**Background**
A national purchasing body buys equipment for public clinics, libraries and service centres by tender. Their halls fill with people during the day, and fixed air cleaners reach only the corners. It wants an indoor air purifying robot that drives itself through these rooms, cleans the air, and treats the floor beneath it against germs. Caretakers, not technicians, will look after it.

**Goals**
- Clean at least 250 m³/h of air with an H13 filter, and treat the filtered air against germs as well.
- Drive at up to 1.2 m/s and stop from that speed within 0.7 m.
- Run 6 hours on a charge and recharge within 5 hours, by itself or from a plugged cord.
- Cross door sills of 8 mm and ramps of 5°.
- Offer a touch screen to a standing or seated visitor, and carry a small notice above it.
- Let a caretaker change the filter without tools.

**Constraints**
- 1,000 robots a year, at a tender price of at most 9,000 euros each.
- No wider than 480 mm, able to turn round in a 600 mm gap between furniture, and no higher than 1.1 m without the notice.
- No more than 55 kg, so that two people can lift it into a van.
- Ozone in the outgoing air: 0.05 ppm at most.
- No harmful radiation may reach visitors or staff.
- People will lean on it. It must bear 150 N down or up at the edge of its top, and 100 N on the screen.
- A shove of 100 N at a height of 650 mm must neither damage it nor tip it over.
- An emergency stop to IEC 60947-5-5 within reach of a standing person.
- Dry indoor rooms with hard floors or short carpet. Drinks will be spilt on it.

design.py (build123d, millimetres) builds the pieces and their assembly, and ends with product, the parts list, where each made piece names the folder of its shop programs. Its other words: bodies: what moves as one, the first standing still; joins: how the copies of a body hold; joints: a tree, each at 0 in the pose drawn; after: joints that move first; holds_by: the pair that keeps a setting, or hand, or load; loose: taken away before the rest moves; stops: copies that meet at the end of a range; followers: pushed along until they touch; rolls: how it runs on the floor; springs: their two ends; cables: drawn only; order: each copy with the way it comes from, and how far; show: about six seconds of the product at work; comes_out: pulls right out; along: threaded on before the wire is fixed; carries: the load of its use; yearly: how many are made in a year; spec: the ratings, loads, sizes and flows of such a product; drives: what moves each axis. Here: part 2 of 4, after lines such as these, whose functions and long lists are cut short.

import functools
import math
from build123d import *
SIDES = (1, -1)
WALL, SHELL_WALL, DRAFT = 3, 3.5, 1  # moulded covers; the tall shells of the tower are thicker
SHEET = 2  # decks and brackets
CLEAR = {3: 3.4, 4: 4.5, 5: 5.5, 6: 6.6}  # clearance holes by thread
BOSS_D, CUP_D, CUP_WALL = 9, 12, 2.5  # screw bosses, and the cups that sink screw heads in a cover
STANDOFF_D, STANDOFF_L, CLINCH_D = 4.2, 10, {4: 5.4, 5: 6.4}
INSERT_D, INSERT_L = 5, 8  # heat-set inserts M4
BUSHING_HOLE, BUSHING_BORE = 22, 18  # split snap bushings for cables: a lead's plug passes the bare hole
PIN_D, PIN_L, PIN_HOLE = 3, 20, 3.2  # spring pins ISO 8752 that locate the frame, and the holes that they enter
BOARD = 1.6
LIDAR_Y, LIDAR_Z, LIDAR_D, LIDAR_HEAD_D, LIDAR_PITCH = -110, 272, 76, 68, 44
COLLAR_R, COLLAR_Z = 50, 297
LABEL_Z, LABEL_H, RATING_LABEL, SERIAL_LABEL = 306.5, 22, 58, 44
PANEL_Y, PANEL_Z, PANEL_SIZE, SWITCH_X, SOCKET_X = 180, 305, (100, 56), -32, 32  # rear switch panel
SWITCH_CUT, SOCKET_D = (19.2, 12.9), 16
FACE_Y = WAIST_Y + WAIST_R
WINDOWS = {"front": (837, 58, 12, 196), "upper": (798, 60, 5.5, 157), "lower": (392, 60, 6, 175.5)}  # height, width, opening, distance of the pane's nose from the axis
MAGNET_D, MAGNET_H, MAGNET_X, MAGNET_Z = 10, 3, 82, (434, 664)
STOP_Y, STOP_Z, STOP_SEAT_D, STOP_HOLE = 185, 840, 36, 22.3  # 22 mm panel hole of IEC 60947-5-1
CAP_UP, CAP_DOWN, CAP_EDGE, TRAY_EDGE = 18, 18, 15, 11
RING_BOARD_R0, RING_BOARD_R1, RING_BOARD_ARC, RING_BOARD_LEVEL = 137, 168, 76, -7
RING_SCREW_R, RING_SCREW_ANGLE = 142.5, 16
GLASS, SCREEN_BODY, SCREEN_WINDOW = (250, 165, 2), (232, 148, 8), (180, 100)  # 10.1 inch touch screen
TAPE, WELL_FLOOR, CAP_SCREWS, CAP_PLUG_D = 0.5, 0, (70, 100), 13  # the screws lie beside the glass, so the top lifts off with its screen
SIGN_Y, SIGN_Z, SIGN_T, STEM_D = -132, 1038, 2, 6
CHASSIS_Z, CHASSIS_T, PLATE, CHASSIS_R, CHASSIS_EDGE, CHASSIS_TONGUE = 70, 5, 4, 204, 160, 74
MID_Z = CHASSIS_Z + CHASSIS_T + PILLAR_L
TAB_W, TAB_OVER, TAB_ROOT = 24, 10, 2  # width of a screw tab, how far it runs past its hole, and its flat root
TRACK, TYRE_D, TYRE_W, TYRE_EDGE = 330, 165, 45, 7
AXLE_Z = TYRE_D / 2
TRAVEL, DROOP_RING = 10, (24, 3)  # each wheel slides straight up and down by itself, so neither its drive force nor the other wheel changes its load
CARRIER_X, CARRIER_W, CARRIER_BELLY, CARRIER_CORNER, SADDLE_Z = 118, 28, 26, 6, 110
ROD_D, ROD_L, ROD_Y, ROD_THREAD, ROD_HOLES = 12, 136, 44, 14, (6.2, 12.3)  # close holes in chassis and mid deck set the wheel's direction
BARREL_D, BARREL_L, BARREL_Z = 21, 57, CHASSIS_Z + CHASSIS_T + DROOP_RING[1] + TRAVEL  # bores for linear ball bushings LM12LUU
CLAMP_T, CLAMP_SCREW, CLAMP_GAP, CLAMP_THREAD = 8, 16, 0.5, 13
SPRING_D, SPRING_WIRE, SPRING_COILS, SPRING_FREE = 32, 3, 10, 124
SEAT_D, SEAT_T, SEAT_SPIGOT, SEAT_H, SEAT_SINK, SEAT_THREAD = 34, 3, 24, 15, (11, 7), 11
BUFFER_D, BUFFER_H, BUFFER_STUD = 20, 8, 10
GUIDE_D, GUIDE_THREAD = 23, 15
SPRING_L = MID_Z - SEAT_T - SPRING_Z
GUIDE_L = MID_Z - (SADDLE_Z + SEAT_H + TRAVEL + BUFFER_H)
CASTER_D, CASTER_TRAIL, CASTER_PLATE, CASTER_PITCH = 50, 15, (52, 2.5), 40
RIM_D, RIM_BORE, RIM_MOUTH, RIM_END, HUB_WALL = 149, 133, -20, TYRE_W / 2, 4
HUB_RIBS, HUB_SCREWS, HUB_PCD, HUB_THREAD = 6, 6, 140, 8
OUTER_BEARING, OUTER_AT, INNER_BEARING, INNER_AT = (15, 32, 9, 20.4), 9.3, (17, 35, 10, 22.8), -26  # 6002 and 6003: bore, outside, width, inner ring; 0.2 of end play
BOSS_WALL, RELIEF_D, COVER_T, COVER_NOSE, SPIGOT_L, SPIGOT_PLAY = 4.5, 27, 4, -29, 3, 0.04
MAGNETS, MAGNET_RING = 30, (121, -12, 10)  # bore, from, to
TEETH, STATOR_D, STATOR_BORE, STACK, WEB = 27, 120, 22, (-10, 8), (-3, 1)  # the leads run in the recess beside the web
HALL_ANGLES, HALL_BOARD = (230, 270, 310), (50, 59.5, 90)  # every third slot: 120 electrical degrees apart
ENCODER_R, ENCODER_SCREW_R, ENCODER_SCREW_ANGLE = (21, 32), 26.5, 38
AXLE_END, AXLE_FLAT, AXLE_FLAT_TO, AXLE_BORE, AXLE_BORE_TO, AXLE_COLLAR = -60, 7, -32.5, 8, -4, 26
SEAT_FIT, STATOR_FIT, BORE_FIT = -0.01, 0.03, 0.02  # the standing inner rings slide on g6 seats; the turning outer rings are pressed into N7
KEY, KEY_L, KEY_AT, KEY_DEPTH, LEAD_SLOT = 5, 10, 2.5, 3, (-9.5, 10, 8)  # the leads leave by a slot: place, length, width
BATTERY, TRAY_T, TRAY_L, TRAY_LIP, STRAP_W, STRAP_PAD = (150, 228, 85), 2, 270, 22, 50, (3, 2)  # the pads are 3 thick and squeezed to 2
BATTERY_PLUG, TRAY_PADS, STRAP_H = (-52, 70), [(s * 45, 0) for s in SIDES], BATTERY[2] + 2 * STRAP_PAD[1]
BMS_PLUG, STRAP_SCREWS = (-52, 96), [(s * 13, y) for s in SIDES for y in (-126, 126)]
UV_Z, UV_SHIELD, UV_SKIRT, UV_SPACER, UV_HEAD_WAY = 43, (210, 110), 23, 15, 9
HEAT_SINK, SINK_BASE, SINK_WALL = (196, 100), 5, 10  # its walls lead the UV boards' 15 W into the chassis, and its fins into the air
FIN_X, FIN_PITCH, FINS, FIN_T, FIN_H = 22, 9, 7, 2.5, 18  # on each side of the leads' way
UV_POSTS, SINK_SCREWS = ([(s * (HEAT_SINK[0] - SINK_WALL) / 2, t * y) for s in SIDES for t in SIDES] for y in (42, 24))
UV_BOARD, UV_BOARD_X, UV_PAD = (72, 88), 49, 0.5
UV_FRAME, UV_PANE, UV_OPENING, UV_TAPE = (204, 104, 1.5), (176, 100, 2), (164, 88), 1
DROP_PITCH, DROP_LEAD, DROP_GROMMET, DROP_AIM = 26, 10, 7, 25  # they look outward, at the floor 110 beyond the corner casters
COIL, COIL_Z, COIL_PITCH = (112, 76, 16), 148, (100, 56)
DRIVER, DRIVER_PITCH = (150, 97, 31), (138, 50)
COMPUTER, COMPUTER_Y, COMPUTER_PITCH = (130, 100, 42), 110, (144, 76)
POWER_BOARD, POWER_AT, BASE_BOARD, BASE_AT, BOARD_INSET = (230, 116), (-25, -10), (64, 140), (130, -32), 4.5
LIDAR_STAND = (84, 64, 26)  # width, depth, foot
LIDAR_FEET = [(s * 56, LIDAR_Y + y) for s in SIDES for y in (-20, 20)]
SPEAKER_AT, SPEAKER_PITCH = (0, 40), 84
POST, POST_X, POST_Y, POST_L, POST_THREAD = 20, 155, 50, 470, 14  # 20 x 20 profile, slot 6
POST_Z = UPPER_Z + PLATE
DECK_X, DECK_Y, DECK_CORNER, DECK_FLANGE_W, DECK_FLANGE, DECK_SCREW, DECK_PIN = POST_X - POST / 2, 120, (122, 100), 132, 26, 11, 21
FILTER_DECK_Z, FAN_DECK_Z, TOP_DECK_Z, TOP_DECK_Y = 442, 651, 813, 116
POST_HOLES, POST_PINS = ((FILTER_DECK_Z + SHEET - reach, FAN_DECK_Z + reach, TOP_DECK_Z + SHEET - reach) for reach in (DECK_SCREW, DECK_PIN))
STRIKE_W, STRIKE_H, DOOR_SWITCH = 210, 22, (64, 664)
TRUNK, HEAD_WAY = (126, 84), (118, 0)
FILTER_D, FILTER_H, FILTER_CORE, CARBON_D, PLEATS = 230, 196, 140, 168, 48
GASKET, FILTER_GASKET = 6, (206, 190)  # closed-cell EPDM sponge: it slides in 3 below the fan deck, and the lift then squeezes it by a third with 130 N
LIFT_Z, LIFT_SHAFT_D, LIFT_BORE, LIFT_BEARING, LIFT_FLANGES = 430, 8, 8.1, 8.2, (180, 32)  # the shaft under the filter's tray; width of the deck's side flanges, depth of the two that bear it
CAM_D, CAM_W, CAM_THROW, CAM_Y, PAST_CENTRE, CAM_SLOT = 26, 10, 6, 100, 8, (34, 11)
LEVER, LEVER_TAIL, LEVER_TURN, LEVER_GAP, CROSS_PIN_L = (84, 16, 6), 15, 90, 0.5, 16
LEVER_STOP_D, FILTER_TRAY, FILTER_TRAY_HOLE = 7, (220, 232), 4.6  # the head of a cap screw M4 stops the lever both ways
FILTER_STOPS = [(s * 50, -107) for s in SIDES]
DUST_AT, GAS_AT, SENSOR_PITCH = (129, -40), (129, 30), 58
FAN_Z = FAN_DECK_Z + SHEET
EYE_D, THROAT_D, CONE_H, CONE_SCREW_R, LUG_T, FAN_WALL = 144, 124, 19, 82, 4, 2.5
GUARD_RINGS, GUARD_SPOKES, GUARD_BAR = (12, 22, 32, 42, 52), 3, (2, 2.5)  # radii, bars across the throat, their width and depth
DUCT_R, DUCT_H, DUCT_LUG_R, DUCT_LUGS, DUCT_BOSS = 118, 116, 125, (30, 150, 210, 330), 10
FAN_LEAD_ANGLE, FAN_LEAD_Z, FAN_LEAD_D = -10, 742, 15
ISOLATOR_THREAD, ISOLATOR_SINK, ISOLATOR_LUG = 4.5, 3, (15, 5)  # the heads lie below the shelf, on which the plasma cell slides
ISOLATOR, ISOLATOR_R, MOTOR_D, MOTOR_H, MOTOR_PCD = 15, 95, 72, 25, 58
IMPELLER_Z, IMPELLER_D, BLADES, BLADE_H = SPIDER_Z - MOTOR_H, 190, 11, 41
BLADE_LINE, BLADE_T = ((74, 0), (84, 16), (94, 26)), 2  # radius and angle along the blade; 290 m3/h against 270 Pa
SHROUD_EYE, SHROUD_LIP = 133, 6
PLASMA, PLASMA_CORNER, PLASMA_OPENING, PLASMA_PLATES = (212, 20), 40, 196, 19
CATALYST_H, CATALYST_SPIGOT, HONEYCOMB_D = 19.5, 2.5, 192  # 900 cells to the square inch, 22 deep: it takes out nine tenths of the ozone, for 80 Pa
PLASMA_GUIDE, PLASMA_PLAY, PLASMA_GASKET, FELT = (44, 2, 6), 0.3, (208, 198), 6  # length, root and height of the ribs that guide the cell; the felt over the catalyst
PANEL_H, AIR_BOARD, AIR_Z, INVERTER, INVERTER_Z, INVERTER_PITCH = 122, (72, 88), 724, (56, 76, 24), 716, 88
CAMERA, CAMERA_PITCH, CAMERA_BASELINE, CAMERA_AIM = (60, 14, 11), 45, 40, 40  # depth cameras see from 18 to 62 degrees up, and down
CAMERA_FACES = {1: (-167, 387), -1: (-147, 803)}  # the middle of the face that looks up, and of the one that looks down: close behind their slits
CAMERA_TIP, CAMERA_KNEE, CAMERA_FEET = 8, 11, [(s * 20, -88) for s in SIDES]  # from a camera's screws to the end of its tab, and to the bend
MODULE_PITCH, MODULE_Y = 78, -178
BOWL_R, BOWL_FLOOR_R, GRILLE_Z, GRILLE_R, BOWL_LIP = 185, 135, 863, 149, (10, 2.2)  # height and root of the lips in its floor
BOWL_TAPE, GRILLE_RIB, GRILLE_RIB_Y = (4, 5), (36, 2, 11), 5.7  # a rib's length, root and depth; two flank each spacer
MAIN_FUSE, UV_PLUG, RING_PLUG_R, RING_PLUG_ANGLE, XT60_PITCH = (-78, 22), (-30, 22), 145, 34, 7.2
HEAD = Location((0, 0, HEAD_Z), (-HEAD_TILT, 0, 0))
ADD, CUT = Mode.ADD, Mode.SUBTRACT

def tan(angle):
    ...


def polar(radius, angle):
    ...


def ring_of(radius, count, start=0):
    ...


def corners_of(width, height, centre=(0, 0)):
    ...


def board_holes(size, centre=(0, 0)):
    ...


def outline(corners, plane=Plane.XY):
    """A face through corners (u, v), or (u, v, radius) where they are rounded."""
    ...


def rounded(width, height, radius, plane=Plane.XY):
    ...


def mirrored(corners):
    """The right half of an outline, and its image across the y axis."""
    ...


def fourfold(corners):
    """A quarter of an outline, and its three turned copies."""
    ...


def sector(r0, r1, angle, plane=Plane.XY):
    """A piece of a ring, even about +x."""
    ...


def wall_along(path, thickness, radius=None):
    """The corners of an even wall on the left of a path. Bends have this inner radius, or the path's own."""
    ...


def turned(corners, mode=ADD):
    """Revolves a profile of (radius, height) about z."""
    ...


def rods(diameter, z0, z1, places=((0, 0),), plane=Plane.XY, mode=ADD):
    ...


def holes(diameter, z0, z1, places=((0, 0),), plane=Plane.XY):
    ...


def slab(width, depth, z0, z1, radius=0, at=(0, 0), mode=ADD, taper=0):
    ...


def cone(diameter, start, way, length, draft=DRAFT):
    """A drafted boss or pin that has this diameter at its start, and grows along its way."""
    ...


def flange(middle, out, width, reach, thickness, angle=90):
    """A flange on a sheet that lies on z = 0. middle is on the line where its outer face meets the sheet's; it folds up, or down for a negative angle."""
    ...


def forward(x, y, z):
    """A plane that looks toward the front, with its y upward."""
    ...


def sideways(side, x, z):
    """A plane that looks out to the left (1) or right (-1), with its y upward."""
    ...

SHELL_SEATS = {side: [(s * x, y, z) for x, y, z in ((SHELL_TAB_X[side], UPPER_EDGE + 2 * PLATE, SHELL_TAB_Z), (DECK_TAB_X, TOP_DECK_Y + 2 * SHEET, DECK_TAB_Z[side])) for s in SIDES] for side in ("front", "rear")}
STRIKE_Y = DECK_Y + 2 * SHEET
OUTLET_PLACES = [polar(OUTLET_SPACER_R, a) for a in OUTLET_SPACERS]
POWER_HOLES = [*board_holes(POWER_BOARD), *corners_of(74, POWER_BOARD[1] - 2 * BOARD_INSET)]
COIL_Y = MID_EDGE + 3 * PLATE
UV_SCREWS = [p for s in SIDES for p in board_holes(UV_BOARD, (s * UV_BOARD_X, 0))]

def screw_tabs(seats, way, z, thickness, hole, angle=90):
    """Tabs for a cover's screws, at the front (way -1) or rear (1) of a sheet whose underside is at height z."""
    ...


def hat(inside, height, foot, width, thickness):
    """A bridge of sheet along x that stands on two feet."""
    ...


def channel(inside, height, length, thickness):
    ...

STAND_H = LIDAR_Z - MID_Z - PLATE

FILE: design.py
def make_lidar_stand():
    width, depth, foot = LIDAR_STAND
    with BuildPart() as stand:
        hat(width - 2 * SHEET, STAND_H - SHEET, foot + SHEET, depth, SHEET)
        holes(CLEAR[4], 0, SHEET, [(x, y - LIDAR_Y) for x, y in LIDAR_FEET])
        holes(CLEAR[3], SHEET, STAND_H, corners_of(LIDAR_PITCH, LIDAR_PITCH))
        holes(BUSHING_BORE, SHEET, STAND_H)
    return stand.part


def make_battery_tray():
    with BuildPart() as tray:
        channel(BATTERY[0] + 2 * TRAY_T + 1, TRAY_LIP, TRAY_L, TRAY_T)
        holes(CLEAR[5], 0, TRAY_T, STRAP_SCREWS)
    return tray.part


def make_battery_strap():
    with BuildPart() as strap:
        hat(BATTERY[1] + 2, STRAP_H, (TRAY_L - BATTERY[1] - 2) / 2, STRAP_W, TRAY_T)
        holes(CLEAR[5], 0, TRAY_T, [(y, x) for x, y in STRAP_SCREWS])
    return strap.part


def make_battery_pad():
    with BuildPart() as pad:
        slab(STRAP_W - 4, BATTERY[1] - 12, 0, STRAP_PAD[0], 3)
    return pad.part


def make_uv_shield():
    length, width = UV_SHIELD
    with BuildPart() as shield:
        slab(length - 4 * SHEET, width - 4 * SHEET, 0, SHEET)
        for s in SIDES:
            flange((s * length / 2, 0), (s, 0), width - 4 * SHEET - 1, UV_SKIRT, SHEET, -90)
            flange((0, s * width / 2), (0, s), length - 4 * SHEET - 1, UV_SKIRT, SHEET, -90)
        holes(CLEAR[4], 0, SHEET, UV_POSTS)
        holes(CLEAR[3], 0, SHEET, UV_SCREWS)
        holes(UV_HEAD_WAY, 0, SHEET, SINK_SCREWS)
        holes(BUSHING_HOLE, 0, SHEET)
    return shield.part


SINK_H, SINK_THREAD = CHASSIS_Z - UV_Z - SHEET, 8
FIN = [(FIN_T / 2, SINK_BASE, 1), (FIN_T / 2, SINK_BASE + FIN_H, 1), (-FIN_T / 2, SINK_BASE + FIN_H, 1), (-FIN_T / 2, SINK_BASE, 1)]
SINK_SECTION = mirrored([(HEAT_SINK[0] / 2, 0, 0.5), (HEAT_SINK[0] / 2, SINK_H, 0.5), (HEAT_SINK[0] / 2 - SINK_WALL, SINK_H, 0.5), (HEAT_SINK[0] / 2 - SINK_WALL, SINK_BASE, 2),
                         *[(FIN_X + k * FIN_PITCH + x, z, r) for k in reversed(range(FINS)) for x, z, r in FIN]])


def make_uv_heat_sink():
    """An extrusion along y, so that air passes between its fins as the robot drives."""
    with BuildPart() as heat_sink:
        extrude(outline(SINK_SECTION, Plane.XZ), HEAT_SINK[1] / 2, both=True)
        holes(CLEAR[4], 0, SINK_H, SINK_SCREWS)
        holes(4, 0, SINK_THREAD, UV_POSTS)
        holes(3, 0, SINK_BASE, UV_SCREWS)
        holes(BUSHING_HOLE, 0, SINK_BASE)
    return heat_sink.part


def frame_of(outer, inner, thickness, radius):
    with BuildPart() as frame:
        slab(*outer[:2], 0, thickness, radius)
        slab(*inner, 0, thickness, 3, mode=CUT)
    return frame.part


def make_uv_frame():
    with BuildPart() as frame:
        add(frame_of(UV_FRAME, UV_OPENING, UV_FRAME[2], 3))
        holes(CLEAR[4], 0, UV_FRAME[2], UV_POSTS)
    return frame.part


def make_uv_gasket():
    return frame_of(UV_PANE, UV_OPENING, UV_TAPE, 2)


def make_thermal_pad():
    with BuildPart() as pad:
        slab(*UV_BOARD, 0, UV_PAD, 2)
        holes(CLEAR[3], 0, UV_PAD, board_holes(UV_BOARD))
    return pad.part


def camera_back(way, level=0):
    """The back of the depth camera that looks up (1) or down (-1), with heights taken from this level; z is its line of sight."""
    (y, z), (ahead, rise) = CAMERA_FACES[way], polar(1, way * CAMERA_AIM)
    return Plane((0, y, z - level), x_dir=(1, 0, 0), z_dir=(0, -ahead, rise)).offset(-CAMERA[2])


def camera_arm(way, level, end):
    """A strip that runs from y = end on a sheet at this level, and is bent twice to lie behind a camera."""
    back, face = camera_back(way, level), SHEET * (way > 0)
    tip, knee = (back.origin + back.y_dir * way * reach for reach in (-CAMERA_TIP, CAMERA_KNEE))
    heel = knee - back.z_dir * (knee.Z - face) / back.z_dir.Z
    path = [(end, face), *[(p.Y, p.Z) for p in (heel, knee, tip)]]
    extrude(outline(wall_along(path[::way], SHEET), Plane.YZ), CAMERA[0] / 2, both=True)
    holes(CLEAR[3], -SHEET, 0, CAMERA_HOLES, back)


def make_camera_bracket():
    with BuildPart() as bracket:
        camera_arm(1, POST_Z, CAMERA_FEET[0][1] + TAB_OVER)
        holes(CLEAR[4], 0, SHEET, CAMERA_FEET)
    return bracket.part


CAMERA_HOLES = [(s * CAMERA_PITCH / 2, 0) for s in SIDES]

# ---------------------------------------------------------------- suspension

AXLE_R = INNER_BEARING[0] / 2
SOLE, BARREL_FOOT, SADDLE = CLAMP_GAP - AXLE_FLAT, BARREL_Z - AXLE_Z, SADDLE_Z - AXLE_Z  # heights of the carrier, from its axle
BARREL_TOP, BARREL_IN, BARREL_OUT = BARREL_FOOT + BARREL_L, ROD_Y - CARRIER_W / 2, ROD_Y + CARRIER_W / 2
CARRIER_OUTLINE = mirrored([(AXLE_R, AXLE_R, AXLE_R), (AXLE_R, SOLE, 0.5), (CARRIER_BELLY, SOLE, 2), (CARRIER_BELLY, BARREL_FOOT, CARRIER_CORNER), (BARREL_OUT, BARREL_FOOT, 2),
                            (BARREL_OUT, BARREL_TOP, 2), (BARREL_IN, BARREL_TOP, 2), (BARREL_IN, SADDLE, CARRIER_CORNER)])
CLAMP_PLACES, BARRELS = ([(s * x, 0) for s in SIDES] for x in (CLAMP_SCREW, ROD_Y))


def make_wheel_carrier():
    """It lies flat, with y upward and the axle along z."""
    upright = Plane((0, 0, 0), x_dir=(1, 0, 0), z_dir=(0, 1, 0))
    with BuildPart() as carrier:
        extrude(outline(CARRIER_OUTLINE), CARRIER_W / 2, both=True)
        holes(BARREL_D, BARREL_FOOT - CARRIER_CORNER, BARREL_TOP, BARRELS, upright)
        add([cone(BARREL_D, (x, BARREL_TOP - 0.5, 0), (0, 1, 0), 0.5, 45) for x, _ in BARRELS], mode=CUT)  # lead-in for the bushings
        holes(6, SOLE, SOLE + CLAMP_THREAD, CLAMP_PLACES, upright)
        holes(5, SADDLE - SEAT_THREAD, SADDLE, plane=upright)
    return carrier.part


def make_axle_clamp():
    with BuildPart() as clamp:
        slab(2 * CARRIER_BELLY, CARRIER_W, 0, CLAMP_T, 3)
        holes(CLEAR[6], 0, CLAMP_T, CLAMP_PLACES)
    return clamp.part


def spring_peg(diameter, length):
    """A flange that the spring stands on, and the peg that centres it."""
    return [(0, 0), (SEAT_D / 2, 0), (SEAT_D / 2, SEAT_T), (diameter / 2, SEAT_T, 0.4), (diameter / 2, length - 1), (diameter / 2 - 1, length), (0, length)]


def make_spring_seat():
    with BuildPart() as seat:
        turned(spring_peg(SEAT_SPIGOT, SEAT_H))
        holes(CLEAR[5], 0, SEAT_H)
        holes(SEAT_SINK[0], SEAT_H - SEAT_SINK[1], SEAT_H)
    return seat.part


def make_spring_guide():
    with BuildPart() as guide:
        turned(spring_peg(GUIDE_D, GUIDE_L))
        holes(5, 0, GUIDE_THREAD)
        holes(5, GUIDE_L - GUIDE_THREAD, GUIDE_L)
    return guide.part


def ring(outside, bore, z0, z1):
    with BuildPart() as plain:
        rods(outside, z0, z1)
        holes(bore, z0, z1)
    return plain.part


def make_spring():
    return ring(SPRING_D, SPRING_D - 2 * SPRING_WIRE, 0, SPRING_L)


# ---------------------------------------------------------------- hub motor

HUB_PLACES = ring_of(HUB_PCD / 2, HUB_SCREWS, 30)
HUB_FLOOR, CORE_DRAFT, STOCK = RIM_END - HUB_WALL, 1.5, 0.35
COVER_FACE, INNER_END = RIM_MOUTH - COVER_T, INNER_AT + INNER_BEARING[2]
AXLE_TIP = OUTER_AT + OUTER_BEARING[2] - 0.5
AXLE_SEATS = [(OUTER_BEARING[0] + SEAT_FIT, OUTER_AT, AXLE_TIP), (STATOR_BORE + STATOR_FIT, WEB[0], STACK[1] + 0.5), (INNER_BEARING[0] + SEAT_FIT, INNER_AT - 2, INNER_END)]  # diameter, from, to
TIP_R, STACK_R, STUB_R = (seat[0] / 2 for seat in AXLE_SEATS)
AXLE_PROFILE = [(0, AXLE_TIP), (TIP_R - 0.5, AXLE_TIP), (TIP_R, AXLE_TIP - 0.5), (TIP_R, OUTER_AT), (9.5, OUTER_AT), (9.5, STACK[1] + 0.5), (STACK_R - 0.5, STACK[1] + 0.5),
                (STACK_R, STACK[1]), (STACK_R, WEB[0]), (AXLE_COLLAR / 2, WEB[0]), (AXLE_COLLAR / 2, INNER_END + 0.5), (10.5, INNER_END + 0.5), (10.5, INNER_END), (STUB_R, INNER_END),
                (STUB_R, INNER_AT - 1), (AXLE_R - 0.02, INNER_AT - 2), (AXLE_R - 0.02, AXLE_END + 1), (AXLE_R - 1, AXLE_END), (0, AXLE_END)]


def rim_r(z):
    """The rim keeps its draft under the tyre."""
    return RIM_D / 2 - (z - RIM_MOUTH) * tan(DRAFT)


def cored_r(z):
    return RIM_BORE / 2 - STOCK - (z - RIM_MOUTH) * tan(CORE_DRAFT)


def hub_shell(bore, seat, mouth):
    """The shell, given the profiles of its magnet bore and bearing seat, and the height of its mouth."""
    boss = OUTER_BEARING[1] / 2 + BOSS_WALL
    with BuildPart() as shell:
        turned([(0, RIM_END), (rim_r(RIM_END), RIM_END, 4), (rim_r(mouth), mouth), *bore, (cored_r(HUB_FLOOR), HUB_FLOOR, 1.5), (boss + 0.5, HUB_FLOOR, 1.5), (boss, OUTER_AT), *seat])
        for k in range(HUB_RIBS):
            extrude(Rot(0, 0, k * 360 / HUB_RIBS) * rounded(RIM_BORE / 2 - boss + 2, 3.4, 0, Plane(((RIM_BORE / 2 + boss) / 2, 0, HUB_FLOOR + 1))), 5, dir=(0, 0, -1), taper=5)
    return shell.part


SHELL_BORE = [(RIM_BORE / 2 + 0.4, RIM_MOUTH), (RIM_BORE / 2, RIM_MOUTH + 0.4), (RIM_BORE / 2, MAGNET_RING[2]), (cored_r(MAGNET_RING[2]), MAGNET_RING[2])]
SHELL_SEAT_R, COVER_SEAT_R = ((bearing[1] - BORE_FIT) / 2 for bearing in (OUTER_BEARING, INNER_BEARING))
SHELL_SEAT = [(SHELL_SEAT_R + 0.5, OUTER_AT), (SHELL_SEAT_R, OUTER_AT + 0.5), (SHELL_SEAT_R, HUB_FLOOR), (RELIEF_D / 2, HUB_FLOOR), (RELIEF_D / 2 - 1, HUB_FLOOR + 1), (0, HUB_FLOOR + 1)]
COVER_SPIGOT = [(RIM_D / 2 - 0.5, RIM_MOUTH), ((RIM_BORE - SPIGOT_PLAY) / 2, RIM_MOUTH), ((RIM_BORE - SPIGOT_PLAY) / 2, RIM_MOUTH + SPIGOT_L - 0.5), (RIM_BORE / 2 - 0.5, RIM_MOUTH + SPIGOT_L)]
COVER_SEAT = [(COVER_SEAT_R + 0.5, INNER_END), (COVER_SEAT_R, INNER_END - 0.5), (COVER_SEAT_R, INNER_AT), (RELIEF_D / 2, INNER_AT)]


def make_hub_shell():
    with BuildPart() as shell:
        add(hub_shell(SHELL_BORE, SHELL_SEAT, RIM_MOUTH))
        holes(3, RIM_MOUTH, RIM_MOUTH + HUB_THREAD, HUB_PLACES)
    return shell.part


def hub_cover(spigot, seat):
    """The side cover, given the profiles of its spigot and bearing seat."""
    boss = INNER_BEARING[1] / 2 + BOSS_WALL
    with BuildPart() as cover:
        turned([(RELIEF_D / 2 - 0.2, COVER_NOSE), (boss, COVER_NOSE, 1), (boss + 0.3, COVER_FACE, 1.5), (RIM_D / 2 - 0.6, COVER_FACE, 0.3), *spigot,
                (RIM_BORE / 2 - 3, RIM_MOUTH + SPIGOT_L), (RIM_BORE / 2 - 3.3, RIM_MOUTH, 1), (boss + 0.3, RIM_MOUTH, 1), (boss, INNER_END), *seat])
    return cover.part


def make_hub_cover():
    with BuildPart() as cover:
        add(hub_cover(COVER_SPIGOT, COVER_SEAT))
        holes(CLEAR[3], COVER_FACE, RIM_MOUTH, HUB_PLACES)
    return cover.part


def make_tyre():
    half = TYRE_W / 2
    with BuildPart() as tyre:
        turned([(rim_r(-half) + 0.03, -half), (TYRE_D / 2, -half, TYRE_EDGE), (TYRE_D / 2, half, TYRE_EDGE), (rim_r(half) + 0.03, half)])
    return tyre.part


def make_axle():
    at, length, width = LEAD_SLOT
    with BuildPart() as axle:
        turned(AXLE_PROFILE)
        holes(AXLE_BORE, AXLE_END, AXLE_BORE_TO)
        slab(2 * AXLE_R, 4, AXLE_END, AXLE_FLAT_TO, at=(0, -AXLE_FLAT - 2), mode=CUT)
        extrude(rounded(KEY, KEY_L, KEY / 2, forward(0, KEY_DEPTH - STATOR_BORE / 2, KEY_AT)), KEY, mode=CUT)  # seat for a key DIN 6885 A 5 x 5
        extrude(rounded(width, length, width / 2, forward(0, -2, at)), AXLE_COLLAR, mode=CUT)
    return axle.part


# ---------------------------------------------------------------- frame of the tower and air unit

POST_SECTION = fourfold([(POST / 2, POST / 2, 1.5), *mirrored([(3.1, POST / 2), (3.1, 8.2), (5.5, 8.2), (5.5, 6.8), (2.9, 4.2)])])
POST_BORE = 4.2
DUCT_SCREWS = [polar(DUCT_LUG_R, a) for a in DUCT_LUGS]
CONE_SCREWS = ring_of(CONE_SCREW_R, 3, 90)
ISOLATORS = ring_of(ISOLATOR_R, 4)
LEVER_Y, LEVER_STOP = STRIKE_Y + LEVER_GAP, (LEVER[1] + LEVER_STOP_D) / 2
LIFT_SHAFT_ENDS = (-LEVER_Y - LEVER[2], STRIKE_Y + 3)
LIFT_PINS = [(-LEVER_Y - LEVER[2] / 2, 0), (-CAM_Y, PAST_CENTRE), (CAM_Y, PAST_CENTRE)]  # place along the shaft and turn: lever and cams
FAN_LEAD_WAY = Plane((0, 0, FAN_LEAD_Z - FAN_Z), x_dir=(0, 0, 1), z_dir=(*polar(1, FAN_LEAD_ANGLE), 0)).offset(DUCT_R - (FAN_LEAD_Z - FAN_Z) * tan(DRAFT))
SENSOR_SCREWS = [(x, y + s * SENSOR_PITCH / 2) for x, y in (DUST_AT, GAS_AT) for s in SIDES]


def make_post():
    with BuildPart() as post:
        extrude(outline(POST_SECTION), POST_L)
        holes(POST_BORE, 0, POST_L)
        holes(5, 0, POST_THREAD)
        holes(CLEAR[5], -POST / 2, POST / 2, [(0, z - POST_Z) for z in POST_HOLES], Plane.YZ)
        holes(PIN_D, -POST / 2, POST / 2, [(0, z - POST_Z) for z in POST_PINS], Plane.YZ)
    return post.part


def deck(edge, reach, angle, width=DECK_FLANGE_W):
    """A deck with the two side flanges that are pinned and screwed to the posts, and its hole for the cable trunk."""
    x, y = DECK_X - 2 * SHEET, edge - TAB_ROOT / 2
    extrude(outline(mirrored([(DECK_CORNER[0], -y), (x, -DECK_CORNER[1], 4), (x, DECK_CORNER[1], 4), (DECK_CORNER[0], y)])), SHEET)
    for s in SIDES:
        flange((s * DECK_X, 0), (s, 0), width, reach, SHEET, angle)
        for diameter, level in ((CLINCH_D[5], DECK_SCREW), (PIN_HOLE, DECK_PIN)):
            holes(diameter, -SHEET, 0, [(POST_Y, 0), (-POST_Y, 0)], sideways(s, DECK_X, level if angle > 0 else SHEET - level))
    holes(BUSHING_HOLE, 0, SHEET, [TRUNK])


def make_filter_deck():
    with BuildPart() as tray:
        deck(DECK_Y, DECK_FLANGE, -90, LIFT_FLANGES[0])
        for s in SIDES:  # these flanges bear the lift's shaft, and the door's magnets hold on the rear one
            flange((0, s * STRIKE_Y), (0, s), STRIKE_W, LIFT_FLANGES[1], SHEET, -90)
            slab(*CAM_SLOT, 0, SHEET, 1, (0, s * CAM_Y), CUT)
        holes(LIFT_BEARING, -STRIKE_Y, STRIKE_Y, plane=forward(0, 0, LIFT_Z - FILTER_DECK_Z))
        holes(4, 0, SHEET, [(LEVER_STOP, -LEVER_STOP)], forward(0, STRIKE_Y, LIFT_Z - FILTER_DECK_Z))
        holes(STANDOFF_D, 0, SHEET, FILTER_STOPS)
        holes(3, 0, SHEET, SENSOR_SCREWS)
    return tray.part


def make_filter_tray():
    """It lies on the two cams, and slides up and down on the standoffs against which the cartridge is pushed."""
    x, y = (size / 2 for size in FILTER_TRAY)
    with BuildPart() as tray:
        extrude(outline(mirrored([(x, -y, 30), (x, y, 60)])), SHEET)
        holes(FILTER_TRAY_HOLE, 0, SHEET, FILTER_STOPS)
    return tray.part


def make_lift_shaft():
    """It lies along z, and is pinned to the lever and to both cams."""
    with BuildPart() as shaft:
        rods(LIFT_SHAFT_D, *LIFT_SHAFT_ENDS)
        chamfer(shaft.edges().filter_by(GeomType.CIRCLE), 0.5)
        for z, angle in LIFT_PINS:
            holes(PIN_D, -LIFT_SHAFT_D, LIFT_SHAFT_D, plane=Plane((0, 0, z), z_dir=(*polar(1, angle), 0)))
    return shaft.part


def make_filter_cam():
    """An eccentric about the shaft's axis z, with its nose toward +y."""
    with BuildPart() as cam:
        rods(CAM_D, -CAM_W / 2, CAM_W / 2, [(0, CAM_THROW)])
        holes(LIFT_BORE, -CAM_W / 2, CAM_W / 2)
        holes(PIN_D, -CAM_D / 2, CAM_D / 2, plane=Plane.YZ)
    return cam.part


def make_filter_lever():
    """Upright, its tail lies against the stop screw; turned down, its handle does."""
    length, width, thickness = LEVER
    with BuildPart() as lever:
        extrude(outline(mirrored([(width / 2, -LEVER_TAIL, 2), (width / 2, length, width / 2 - 1)])), thickness)
        holes(LIFT_BORE, 0, thickness)
        holes(PIN_D, -width / 2, width / 2, [(0, thickness / 2)], Plane.YZ)
    return lever.part


def make_fan_deck():
    with BuildPart() as tray:
        deck(DECK_Y, PANEL_H, 90)
        flange((0, STRIKE_Y), (0, 1), STRIKE_W, STRIKE_H, SHEET)
        holes(7.2, 0, SHEET, [DOOR_SWITCH], forward(0, STRIKE_Y, -FAN_DECK_Z))
        holes(EYE_D, 0, SHEET)
        holes(3, 0, SHEET, CONE_SCREWS)
        holes(CLEAR[4], 0, SHEET, DUCT_SCREWS)
        holes(STANDOFF_D, -SHEET, 0, board_holes(AIR_BOARD), sideways(1, DECK_X, AIR_Z - FAN_DECK_Z))
        holes(3, -SHEET, 0, [(0, s * INVERTER_PITCH / 2) for s in SIDES], sideways(-1, DECK_X, INVERTER_Z - FAN_DECK_Z))
    return tray.part

def make_top_deck():
    with BuildPart() as tray:
        deck(TOP_DECK_Y, DECK_FLANGE, -90)
        screw_tabs(SHELL_SEATS["front"][2:], -1, TOP_DECK_Z, SHEET, CLEAR[4], -90)
        screw_tabs(SHELL_SEATS["rear"][2:], 1, TOP_DECK_Z, SHEET, CLINCH_D[4])
        camera_arm(-1, TOP_DECK_Z, 4 - TOP_DECK_Y)
        holes(PLASMA_OPENING, 0, SHEET)
        holes(CLINCH_D[4], 0, SHEET, OUTLET_PLACES)
        holes(BUSHING_HOLE, 0, SHEET, [HEAD_WAY])
    return tray.part


def make_filter_gasket():
    return ring(*FILTER_GASKET, 0, GASKET)


def make_plasma_gasket():
    """Soft felt under the top deck, which the catalyst's chamfer squeezes by a quarter as it slides in."""
    return ring(*PLASMA_GASKET, 0, FELT)


def make_screen_gasket():
    return frame_of((GLASS[0] - 1, GLASS[1] - 1), (SCREEN_BODY[0] + 5, SCREEN_BODY[1] + 5), TAPE, 7.5)


CONE_LINE = [(THROAT_D / 2 + FAN_WALL - 0.3, CONE_H), (THROAT_D / 2 + FAN_WALL, FAN_WALL, EYE_D / 2 - THROAT_D / 2 - FAN_WALL), (CONE_SCREW_R + 6, FAN_WALL)]


def make_inlet_cone():
    with BuildPart() as bell:
        turned(wall_along(CONE_LINE[::-1], FAN_WALL))
        with BuildSketch(Plane.XY.offset(CONE_H)):  # finger guard
            for radius in GUARD_RINGS[::-1]:
                Circle(radius + GUARD_BAR[0] / 2)
                Circle(radius - GUARD_BAR[0] / 2, mode=CUT)
            for k in range(GUARD_SPOKES):
                Rectangle(THROAT_D + FAN_WALL, GUARD_BAR[0], rotation=k * 180 / GUARD_SPOKES)
        extrude(amount=-GUARD_BAR[1])
        rods(BOSS_D, FAN_WALL, LUG_T, CONE_SCREWS)
        holes(CLEAR[3], 0, LUG_T, CONE_SCREWS)
    return bell.part


def duct_body(inset):
    top = DUCT_H - inset * WALL / FAN_WALL
    return Solid.revolve(outline([(0, -bool(inset)), (DUCT_R - inset, -bool(inset)), (DUCT_R - inset - DUCT_H * tan(DRAFT), top, 4.5 - inset), (0, top)], Plane.XZ), 360, Axis.Z)


def make_fan_duct(drilled=True):
    """With the rear shell off, cell and catalyst slide off its shelf. With the filter out, its four screws are reached from below; it then lifts over the cone and leaves to the rear, with its fan."""
    (length, root, high), (lug_d, lug_t) = PLASMA_GUIDE, ISOLATOR_LUG
    with BuildPart() as duct:
        add(duct_body(0))
        for angle in DUCT_LUGS:
            extrude(Rot(0, 0, angle) * rounded(20, 14, 4, Plane((DUCT_LUG_R - 4, 0, 0))), WALL, taper=3)
        add([cone(DUCT_BOSS, (*p, DUCT_BOSS), (0, 0, -1), DUCT_BOSS) for p in DUCT_SCREWS])
        add(duct_body(FAN_WALL), mode=CUT)
        holes(PLASMA_OPENING, DUCT_H - WALL, DUCT_H)
        add([cone(lug_d, (*p, DUCT_H - lug_t), (0, 0, 1), lug_t) for p in ISOLATORS])
        for angle in (0, 180, 270):  # a guide on each side of the cell, and a stop ahead of it
            extrude(Rot(0, 0, angle) * rounded(root, length, 0.9, Plane(((PLASMA[0] + root) / 2 + PLASMA_PLAY, 0, DUCT_H))), high, taper=DRAFT)
        holes(CLEAR[4], DUCT_H - lug_t, DUCT_H, ISOLATORS)
        holes(BOSS_D, DUCT_H - ISOLATOR_SINK, DUCT_H, ISOLATORS)
        holes(INSERT_D, 0, DUCT_BOSS, DUCT_SCREWS)
        if drilled:
            holes(FAN_LEAD_D, -2 * FAN_WALL, 1, plane=FAN_LEAD_WAY)
    return duct.part


def make_motor_spider():
    arm, tip = 9, ISOLATOR_R + 9
    quarter = [(tip, -arm, arm - 1), (tip, arm, arm - 1), (MOTOR_D / 2, arm, 10), (arm, MOTOR_D / 2, 10)]
    with BuildPart() as spider:
        extrude(outline(fourfold(quarter)), SHEET)
        holes(CLEAR[4], 0, SHEET, ISOLATORS + ring_of(MOTOR_PCD / 2, 4))
    return spider.part


# ---------------------------------------------------------------- bare circuit boards

def board(size, places):
    with BuildPart() as bare:
        slab(*size, 0, BOARD, 2)
        holes(3.2, 0, BOARD, places)
    return bare.part


def make_power_board():
    with BuildPart() as bare:
        add(board(POWER_BOARD, POWER_HOLES))
        holes(2.4, 0, BOARD, [MAIN_FUSE])  # for the peg of the fuse's holder
    return bare.part


def make_base_controller():
    return board(BASE_BOARD, board_holes(BASE_BOARD))


def make_air_controller():
    return board(AIR_BOARD, board_holes(AIR_BOARD))


def make_uv_board():
    return board(UV_BOARD, board_holes(UV_BOARD))


RING_HOLES = [polar(RING_SCREW_R, s * RING_SCREW_ANGLE) for s in SIDES]


def make_ring_board():
    with BuildPart() as bare:
        extrude(sector(RING_BOARD_R0, RING_BOARD_R1, RING_BOARD_ARC), BOARD, dir=(0, 0, 1))
        holes(3.2, 0, BOARD, RING_HOLES)
    return bare.part



HEADS = {"ISO7380": {4: (7.6, 2.2), 5: (9.5, 2.75), 6: (10.5, 3.3)}, "ISO4762": {4: (7, 4), 6: (10, 6)}, "ISO7045": {3: (5.6, 2.4)}, "TAPPING": {2.9: (5.5, 2.4), 4.2: (8, 3.5)}}
SPACER_STUD, SPACER_THREAD, LUG, WASHER_T = 8, 10, 2, 1.2
CASTER_AXLE = (0, CASTER_TRAIL, CASTER_D / 2 - CHASSIS_Z)


def hexagon(across, z0, z1, mode=ADD):
    extrude(outline(ring_of(across / math.sqrt(3), 6), Plane.XY.offset(z0)), z1 - z0, mode=mode)


@functools.cache
def make_screw(kind, d, length):
    across, high = HEADS[kind][d]
    tip = [(0.4, -length), (d / 2, -length + 0.8 * d)] if kind == "TAPPING" else [(0.39 * d, -length), (d / 2, -length + 0.12 * d)]
    crown = [(across / 2, high, 0.5)] if kind == "ISO4762" else [(across / 2, 0.45 * high, 0.5 * high), (0.3 * across, high)]
    with BuildPart() as screw:
        turned([(0, -length), *tip, (d / 2, 0), (across / 2, 0), *crown, (0, high)])
        if kind.startswith("ISO4") or kind == "ISO7380":
            hexagon(0.62 * d, 0.4 * high, high, CUT)
        else:
            slab(0.8 * d, 0.22 * d, 0.4 * high, high, mode=CUT)
            slab(0.22 * d, 0.8 * d, 0.4 * high, high, mode=CUT)
    return screw.part


@functools.cache
def make_clinch_nut(d):
    across, high = {4: (7.9, 2), 5: (8.7, 2)}[d]
    with BuildPart() as nut:
        rods(across, 0, high)
        rods(CLINCH_D[d], -0.9, 0)
        holes(d, -0.9, high)
    return nut.part


def make_standoff():
    return ring(STANDOFF_D, 3, 0, STANDOFF_L)


def make_insert():
    return ring(INSERT_D, 4, -INSERT_L, 0)


def make_spacer(length, stud=True):
    """A hexagon spacer M4, tapped at z = 0, with a stud or a second thread at its other end."""
    with BuildPart() as spacer:
        hexagon(7, 0, length)
        holes(4, 0, SPACER_THREAD)
        rods(4, length, length + SPACER_STUD) if stud else holes(4, length - SPACER_THREAD, length)
    return spacer.part


def make_bushing():
    with BuildPart() as bushing:
        turned([(BUSHING_BORE / 2, 1.5, 0.8), (BUSHING_HOLE / 2 + 2, 1.5, 0.5), (BUSHING_HOLE / 2 + 2, 0), (BUSHING_HOLE / 2, 0), (BUSHING_HOLE / 2, -6), (BUSHING_HOLE / 2 - 0.6, -7), (BUSHING_BORE / 2, -7)])
    return bushing.part


def make_inner_ring(bearing):
    return ring(bearing[3], bearing[0], 0, bearing[2])


def make_outer_ring(bearing):
    return ring(bearing[1], bearing[3] + 0.2, 0, bearing[2])


def make_spring_pin(length=PIN_L):  # drawn as driven in, without its slit
    r = PIN_D / 2 + 0.02
    with BuildPart() as pin:
        turned([(0.9, 0), (r - 0.3, 0), (r, 0.6), (r, length - 0.6), (r - 0.3, length), (0.9, length)])
    return pin.part


def make_guide_rod():
    r = ROD_D / 2
    with BuildPart() as rod:
        turned([(0, 0), (r - 0.5, 0), (r, 0.5), (r, ROD_L - 1), (r - 1, ROD_L), (0, ROD_L)])
        holes(6, 0, ROD_THREAD)
    return rod.part


def make_ball_bushing():
    return ring(BARREL_D - 0.02, ROD_D + 0.04, 0, BARREL_L)


def make_droop_ring():
    return ring(DROOP_RING[0], ROD_D - 0.2, 0, DROOP_RING[1])


def make_plug(diameter, bore=0):
    """A soft plug under a thin head."""
    r = diameter / 2
    with BuildPart() as plug:
        turned([(bore / 2, -5), (r - 0.5, -5), (r, -4), (r, 0), (r + 1.5, 0), (r + 1.5, 1, 0.8), (bore / 2, 1)])
    return plug.part


def make_buffer():
    with BuildPart() as buffer:
        turned([(0, -BUFFER_STUD), (2.5, -BUFFER_STUD), (2.5, 0), (BUFFER_D / 2, 0), (BUFFER_D / 2, BUFFER_H, 2), (0, BUFFER_H)])
    return buffer.part


def make_key():
    with BuildPart() as key:
        extrude(rounded(KEY, KEY_L, KEY / 2, forward(0, KEY_DEPTH - STATOR_BORE / 2, KEY_AT)), KEY)
    return key.part


ENCODER_SCREWS = [polar(ENCODER_SCREW_R, 90 + s * ENCODER_SCREW_ANGLE) for s in SIDES]


def make_stator():
    z0, z1 = STACK
    tooth = mirrored([(2.5, 37), (2.5, 56.5), (5.6, 57.4), (5.6, STATOR_D / 2 + 1)])
    with BuildPart() as stator:
        with PolarLocations(0, TEETH):
            add(Solid.extrude(outline(tooth, Plane.XY.offset(z0)), (0, 0, z1 - z0)))
        rods(STATOR_D, z0, z1, mode=Mode.INTERSECT)
        turned([(STATOR_BORE / 2, WEB[0]), (33, WEB[0]), (33, z0), (39, z0), (39, z1), (33, z1), (33, WEB[1]), (20, WEB[1]), (20, z1), (STATOR_BORE / 2, z1)])
        holes(3, *WEB, ENCODER_SCREWS)
        slab(KEY, 4, z0, z1, at=(0, -STATOR_BORE / 2 - 0.3), mode=CUT)
    return stator.part


def make_winding():
    z0, z1 = STACK
    across = Plane((0, 41, (z0 + z1) / 2), x_dir=(-1, 0, 0), z_dir=(0, 1, 0))
    coil = Solid.extrude(Face(rounded(8.8, z1 - z0 + 8, 4, across).outer_wire(), [rounded(5, z1 - z0, 0, across).outer_wire()]), (0, 14, 0))
    with BuildPart() as winding:
        with PolarLocations(0, TEETH):
            add(coil)
        turned([(39, z0 - 3.5), (43, z0 - 3.5), (43, z0 - 0.5), (39, z0 - 0.5)])  # the wires between the coils
    return winding.part


def make_hall_board():
    """It lies on the coils; its three sensors stand in the mouths of the slots and face the rotor's magnets."""
    level = STACK[0] - 4
    with BuildPart() as halls:
        extrude(sector(*HALL_BOARD, Plane.XY.offset(level).rotated((0, 0, HALL_ANGLES[1]))), BOARD, dir=(0, 0, -1))
        for angle in HALL_ANGLES:
            extrude(Rot(0, 0, angle) * rounded(1.5, 2, 0, Plane((HALL_BOARD[1] - 1, 0, level))), 9)
    return halls.part


def make_magnet_ring():
    bore, z0, z1 = MAGNET_RING
    with BuildPart() as rotor:
        add(ring(RIM_BORE - 0.04, bore + 6, z0, z1))
        with PolarLocations(0, MAGNETS):
            add(Solid.extrude(sector(bore / 2, bore / 2 + 4, 300 / MAGNETS, Plane.XY.offset(z0 + 1)), (0, 0, z1 - z0 - 2)))
    return rotor.part


def make_encoder_ring():
    return ring(60, 47, RIM_MOUTH, INNER_END)


def make_encoder_head():
    """It stands on the stator's web above the axle, clear of the leads, which leave below."""
    web = Plane.XY.offset(WEB[0]).rotated((0, 0, 90))
    with BuildPart() as head:
        extrude(sector(*ENCODER_R, 2 * ENCODER_SCREW_ANGLE + 20, web), LUG, dir=(0, 0, -1))
        extrude(sector(*ENCODER_R, ENCODER_SCREW_ANGLE, web), WEB[0] - INNER_END - 1, dir=(0, 0, -1))
        holes(3.2, WEB[0] - LUG, WEB[0], ENCODER_SCREWS)
    return head.part


def make_caster_plate():
    size, thick = CASTER_PLATE
    with BuildPart() as plate:
        slab(size, size, -thick, 0, 5)
        rods(36, -7, -thick)
        holes(CLEAR[5], -thick, 0, corners_of(CASTER_PITCH, CASTER_PITCH))
    return plate.part


def make_caster_fork():
    _, y, z = CASTER_AXLE
    with BuildPart() as fork:
        rods(38, -13, -7.1)
        for x in (-13, 10.5):
            extrude(outline([(-13, -12), (14, -12), (y + 9, z + 3, 9), (y + 4, z - 8, 5), (y - 8, z - 5, 5)], Plane.YZ.offset(x)), 2.5)
        rods(6, -13, 13, [(y, z)], Plane.YZ)
    return fork.part


def make_caster_wheel():
    with BuildPart() as wheel:
        turned([(3.05, -10.2), (7, -10.2), (9, -7), (16, -7), (18, -9.5), (CASTER_D / 2, -9.5, 4), (CASTER_D / 2, 9.5, 4), (18, 9.5), (16, 7), (9, 7), (7, 10.2), (3.05, 10.2)])
    return wheel.part


def lugged(size, places, screw, radius=3):
    """A case on z = 0, with a foot that reaches under its screws."""
    with BuildPart() as unit:
        slab(*size[:2], 0, size[2], radius)
        slab(*[max(2 * max(abs(p[k]) for p in places) + 2.4 * screw, size[k] - 4) for k in (0, 1)], 0, LUG, 2)
        holes(CLEAR[screw], 0, LUG, places)
    return unit.part


def make_battery():
    """With both skirts, the receiver's plate and the strap's screws off, it slides out to the rear."""
    with BuildPart() as pack:
        slab(*BATTERY[:2], 0, BATTERY[2], 6)
        fillet(pack.edges().group_by(Axis.Z)[-1], 3)
        slab(10, 18, BATTERY[2], BATTERY[2] + 3, 2, BATTERY_PLUG)
        slab(10, 6, BATTERY[2], BATTERY[2] + 3, 1, BMS_PLUG)
    return pack.part


def make_wheel_driver():
    with BuildPart() as driver:
        add(lugged((DRIVER[0] - 26, *DRIVER[1:]), corners_of(*DRIVER_PITCH), 4))
        for k in range(-5, 6):  # cooling fins
            slab(4, DRIVER[1], DRIVER[2] - 5, DRIVER[2], at=(10 * k, 0), mode=CUT)
    return driver.part


def make_computer():
    with BuildPart() as computer:
        add(lugged(COMPUTER, corners_of(*COMPUTER_PITCH), 4))
        for k in range(-7, 8):
            slab(4, COMPUTER[1], COMPUTER[2] - 8, COMPUTER[2], at=(8 * k, 0), mode=CUT)
    return computer.part


def make_charging_coil():
    with BuildPart() as receiver:
        slab(*COIL[:2], 0, LUG, 4)
        slab(COIL_PITCH[0] - 12, COIL[1], 0, COIL[2] - 3, 4)
        turned([(12, COIL[2] - 3), (36, COIL[2] - 3), (36, COIL[2], 1), (12, COIL[2], 1)])
        holes(CLEAR[4], 0, LUG, corners_of(*COIL_PITCH))
    return receiver.part


def make_drop_sensor():
    """Its face leans toward +y."""
    face = Plane((0, 0, 9.5), x_dir=(1, 0, 0), z_dir=(0, *polar(1, 90 - DROP_AIM)))
    with BuildPart() as sensor:
        add(lugged((16, 14, 11), [(s * DROP_PITCH / 2, 0) for s in SIDES], 3, 2))
        split(bisect_by=face, keep=Keep.BOTTOM)
        holes(4, -1, 0, [(3.5, 1), (-3.5, 1)], face)
    return sensor.part


def make_panel_sensor():
    with BuildPart() as sensor:
        turned([(0, -16), (SOCKET_D / 2, -16), (SOCKET_D / 2, 0), (9.5, 0), (9.5, 2, 1), (6.5, 2), (6.5, 1.5), (0, 1.5)])
    return sensor.part


def make_air_sensor(height):
    with BuildPart() as sensor:
        add(lugged((20, 48, height), [(0, s * SENSOR_PITCH / 2) for s in SIDES], 3, 2))
        holes(12, height - 2, height, [(0, 12)])
    return sensor.part


def make_speaker():
    with BuildPart() as speaker:
        add(lugged((72, 50, 22), [(s * SPEAKER_PITCH / 2, 0) for s in SIDES], 3, 5))
        turned([(0, 19), (3, 19), (6, 17), (20, 22), (0, 22)], CUT)
    return speaker.part


def make_inverter():
    return lugged(INVERTER, [(0, s * INVERTER_PITCH / 2) for s in SIDES], 3)


def make_lidar():
    collar = COLLAR_Z - LIDAR_Z
    with BuildPart() as lidar:
        turned([(0, 0), (LIDAR_D / 2, 0), (LIDAR_D / 2, collar, 1.5), (LIDAR_HEAD_D / 2, collar), (LIDAR_HEAD_D / 2 - 1.5, collar + 33, 3), (0, collar + 33)])
        holes(3, 0, 6, corners_of(LIDAR_PITCH, LIDAR_PITCH))
    return lidar.part


def make_label(width):
    with BuildPart() as label:
        slab(width, LABEL_H, 0, 0.2, 1)
    return label.part


def make_depth_camera():
    """Its back is on z = 0, and it looks along z."""
    width, height, depth = CAMERA
    with BuildPart() as camera:
        slab(width, height, 0, depth, 3)
        holes(4, depth - 0.5, depth, [(k * CAMERA_BASELINE / 2, 0) for k in (-1, 0, 1)])
        holes(3, 0, 5, CAMERA_HOLES)
    return camera.part


def make_camera_module():
    with BuildPart() as module:
        slab(MODULE_PITCH + 8, 12, -BOARD, 0, 2)
        slab(54, 9, 0, 5, 2)
        rods(7, 5, 7.5, [(x, 0) for x in (-20, 0, 20)])
        holes(3.2, -BOARD, 0, [(s * MODULE_PITCH / 2, 0) for s in SIDES])
    return module.part


def make_screen():
    with BuildPart() as screen:
        slab(*GLASS[:2], 0, GLASS[2], 8)
        slab(*SCREEN_BODY[:2], -SCREEN_BODY[2], 0, 2)
        slab(100, 56, -SCREEN_BODY[2] - 7, 0, 2)  # its display board
    return screen.part


def make_quartz_pane():
    with BuildPart() as pane:
        slab(*UV_PANE[:2], 0, UV_PANE[2], 2)
    return pane.part


def make_hepa_filter():
    r0, r1, cap = CARBON_D / 2 + 1, FILTER_D / 2 - 4, 6
    pleats = [polar(r1 if k % 2 else r0 + 4, k * 180 / PLEATS) for k in range(2 * PLEATS)]
    with BuildPart() as cartridge:
        extrude(outline(pleats), FILTER_H)
        rods(FILTER_D - 4, 0, cap)
        rods(FILTER_D - 4, FILTER_H - cap, FILTER_H)
        holes(CARBON_D, cap, FILTER_H)
    return cartridge.part


def make_carbon_filter():
    return ring(CARBON_D - 0.4, FILTER_CORE, 6, FILTER_H)


def make_pre_filter():
    """The sleeve is 2 % under size, and grips the cartridge's end caps. Its loop at the rear pulls the cartridge out."""
    r, middle = FILTER_D / 2 - 1.5, FILTER_H / 2 + 20
    with BuildPart() as sleeve:
        add(ring(FILTER_D, FILTER_D - 9, 0, FILTER_H))
        extrude(outline(wall_along([(r, middle - 50), (r + 14, middle - 30), (r + 14, middle + 30), (r, middle + 50)], 1.5), Plane.YZ), 10, both=True)
    return sleeve.part


def make_bowl_seal():
    """It keeps cleaned air from being drawn back into the tower; the shells squeeze its upper edge by a quarter."""
    return ring(2 * (BOWL_R + BOWL_TAPE[0]), 2 * BOWL_R, WALL - BOWL_TAPE[1], WALL)


def make_washer():
    return ring(15, 5.3, 0, WASHER_T)


def make_fan_stator():
    with BuildPart() as stator:
        turned([(0, 0), (MOTOR_D / 2, 0), (MOTOR_D / 2, -9), (28, -9), (28, 8 - MOTOR_H), (0, 8 - MOTOR_H)])
        holes(4, -8, 0, ring_of(MOTOR_PCD / 2, 4))
    return stator.part


def make_fan_rotor():
    """The motor's bell with its backward-curved wheel, balanced as one; it turns clockwise seen from above."""
    shroud = -WALL - BLADE_H
    with BuildSketch(Plane.XY.offset(shroud)) as blade:
        SlotArc(Edge.make_three_point_arc(*[polar(*p) for p in BLADE_LINE]), BLADE_T)
    with BuildPart() as rotor:
        turned([(0, -WALL), (IMPELLER_D / 2 + 1, -WALL), (IMPELLER_D / 2 + 1, 0), (34, 0, 3), (34, MOTOR_H - 9.5), (28.5, MOTOR_H - 9.5), (28.5, 7.5), (0, 7.5)])
        with PolarLocations(0, BLADES):
            add(Solid.extrude(blade.sketch.face(), (0, 0, BLADE_H)))
        turned(wall_along([(IMPELLER_D / 2 + 1, shroud), (SHROUD_EYE / 2, shroud, 2), (SHROUD_EYE / 2, shroud - FAN_WALL - SHROUD_LIP)], FAN_WALL))
    return rotor.part


def make_isolator():
    with BuildPart() as bobbin:
        rods(ISOLATOR, 0, ISOLATOR)
        holes(4, 0, ISOLATOR_THREAD)
        holes(4, ISOLATOR - ISOLATOR_THREAD, ISOLATOR)
    return bobbin.part


def make_plasma_module():
    """A drawer that carries the catalyst. The rear shell stands behind its grip, and keeps it in."""
    (size, height), grip = PLASMA, FACE_Y - SHELL_WALL - PLASMA_PLAY
    with BuildPart() as module:
        slab(size, size, 0, height, PLASMA_CORNER)
        slab(70, 2 * (grip - size / 2), 2, 8, 6, (0, size / 2))
        slab(54, 17, 2, 8, 4, (0, grip - 14), CUT)
        holes(PLASMA_OPENING, 0, height)
        for k in range(PLASMA_PLATES):  # electrodes, each faced with ceramic
            y = 10 * (k - PLASMA_PLATES // 2)
            slab(2 * math.sqrt((PLASMA_OPENING / 2 + 2) ** 2 - y ** 2), 2, 3, height - 4, at=(0, y))
    return module.part


def make_ozone_catalyst():  # its cells are 0.8 wide, and are drawn coarser
    """A ceramic honeycomb, which insulates, in a frame whose spigot stands in the plasma cell."""
    with BuildPart() as catalyst:
        slab(PLASMA[0], PLASMA[0], 0, CATALYST_H, PLASMA_CORNER)
        chamfer(catalyst.edges().group_by(Axis.Z)[-1], 2)
        rods(PLASMA_OPENING - 0.4, -CATALYST_SPIGOT, 0)
        with BuildSketch(Plane.XY.offset(-CATALYST_SPIGOT)):
            with GridLocations(12, 12, 16, 16):
                Rectangle(11, 11)
            Circle(HONEYCOMB_D / 2, mode=Mode.INTERSECT)
        extrude(amount=CATALYST_H + CATALYST_SPIGOT, mode=CUT)
    return catalyst.part


def make_rocker_switch():
    with BuildPart() as switch:
        slab(21, 15, 0, 2, 1)
        slab(19, 12.7, -11, 0)
        slab(7.8, 4.8, -17, -11)
        extrude(outline([(-8.3, 2), (8.3, 2), (8.3, 5), (0, 3), (-8.3, 3)], Plane.XZ), 5, both=True)
    return switch.part


def make_door_switch():
    """Its plunger stands as the shut door presses it."""
    with BuildPart() as switch:
        turned([(0, FACE_Y - WALL - STRIKE_Y), (2, FACE_Y - WALL - STRIKE_Y), (2, 4), (3.5, 4), (3.5, -SHEET), (4.75, -SHEET), (4.75, -14), (0, -14)])
        slab(6, 0.6, -19, -14)
    return switch.part


def make_charging_socket():
    with BuildPart() as socket:
        turned([(0, -14), (SOCKET_D / 2, -14), (SOCKET_D / 2, 0), (9.5, 0), (9.5, 2), (7.5, 2), (7.5, 6), (6.3, 6), (6.3, 4), (0, 4)])
        holes(2.5, -5, 4, [(2.8, 0), (-2.8, 0)])  # its contacts lie deep in the insulator
    return socket.part


def make_panel_nut(d):
    with BuildPart() as nut:
        hexagon(d + 4, 0, 3)
        holes(d, 0, 3)
    return nut.part


def make_stop_switch():
    with BuildPart() as switch:
        turned([(0, -27), (10.5, -27), (10.5, -12), (11, -12), (11, 0), (15, 0), (15, 5, 1), (6.1, 5), (6.1, -6), (0, -6)])
    return switch.part


def make_stop_button():
    with BuildPart() as button:
        turned([(0, -1), (6, -1), (6, 10), (16, 10), (16, 18, 5), (4, 20), (0, 20)])
    return button.part


def make_magnet():
    with BuildPart() as magnet:
        rods(MAGNET_D, 0, MAGNET_H)
    return magnet.part


BALL = HEAD * Pos(0, SIGN_Y, CAP_UP + 10)
STEM_L = round(SIGN_Z - BALL.position.Z, 1)


def make_sign_foot():
    with BuildPart() as foot:
        turned([(0, 0), (19, 0), (19, 1.5), (4, 2.5, 2), (4, 5), (6.5, 8, 3), (6.5, 13, 1.5), (4.6, 13), (4.6, 10), (2, 5.5), (0, 5.5)])
    return foot.part


def make_sign_stem():
    """From the ball in the foot, over a second ball joint, to the clip that grips the sign."""
    joint, r = STEM_L - 22, STEM_D / 2
    with BuildPart() as stem:
        turned([(0, -4.5), (1.8, -4.5), (4.4, -0.3, 3), (4.4, 3, 3), (r, 6), (r, joint - 9), (5.5, joint - 5, 4), (5.5, joint + 4, 4), (r, joint + 8), (r, STEM_L - 6), (0, STEM_L - 6)])
        slab(14, 7, STEM_L - 12, STEM_L + 16, 2)
        slab(16, SIGN_T, STEM_L, STEM_L + 16, mode=CUT)
    return stem.part


# ---------------------------------------------------------------- places

def down(places, z):
    """Pieces that stand upright at this height; screws point down."""
    return [Pos(*p, z) for p in places]


def up(places, z):
    """Pieces that hang upside down at this height; screws point up."""
    return [Location((*p, z), (180, 0, 0)) for p in places]


def on(frames, places, z, flipped=False):
    return [frame * place for frame in frames for place in (up if flipped else down)(places, z)]


def screwed_in(seats):
    """Screws that go in through a front cover."""
    return [forward(x, -y - WALL, z).location for x, y, z in seats]


HERE, TURN, MIDDLE = Location(), Rot(0, 0, 180), [(0, 0)]
HUBS = [sideways(s, TRACK / 2, AXLE_Z).location for s in SIDES]
CARRIERS = [sideways(1, s * CARRIER_X, AXLE_Z).location for s in SIDES]
OVER_AXLES = [(s * CARRIER_X, 0) for s in SIDES]
CLAMP_Z = AXLE_Z - AXLE_FLAT - CLAMP_T
LIFT = forward(0, 0, LIFT_Z).location
DECK_TOP, MID_TOP, BOARD_Z = CHASSIS_Z + CHASSIS_T, MID_Z + PLATE, MID_Z + STANDOFF_L
TRAY_TOP = DECK_TOP + TRAY_T
BATTERY_Z = TRAY_TOP + STRAP_PAD[1]
UV_FRAME_Z = UV_Z - UV_SPACER - UV_FRAME[2]
UV_PLACES = [Rot(0, 0, a) * Location((UV_BOARD_X, 0, UV_Z - UV_PAD), (180, 0, 0)) for a in (0, 180)]
COIL_PLACE = TURN * forward(0, -COIL_Y, COIL_Z).location
PANEL = TURN * forward(0, -PANEL_Y, PANEL_Z).location
STOP = TURN * forward(0, -STOP_Y, STOP_Z).location
STRIKE = TURN * forward(-DOOR_SWITCH[0], -STRIKE_Y, DOOR_SWITCH[1]).location
CAMERAS = [camera_back(way).location for way in SIDES]
MODULE = forward(0, MODULE_Y, WINDOWS["front"][0]).location
AIR_PLACE = sideways(1, DECK_X - SHEET + STANDOFF_L, AIR_Z).location
INVERTER_PLACE = sideways(-1, DECK_X, INVERTER_Z).location
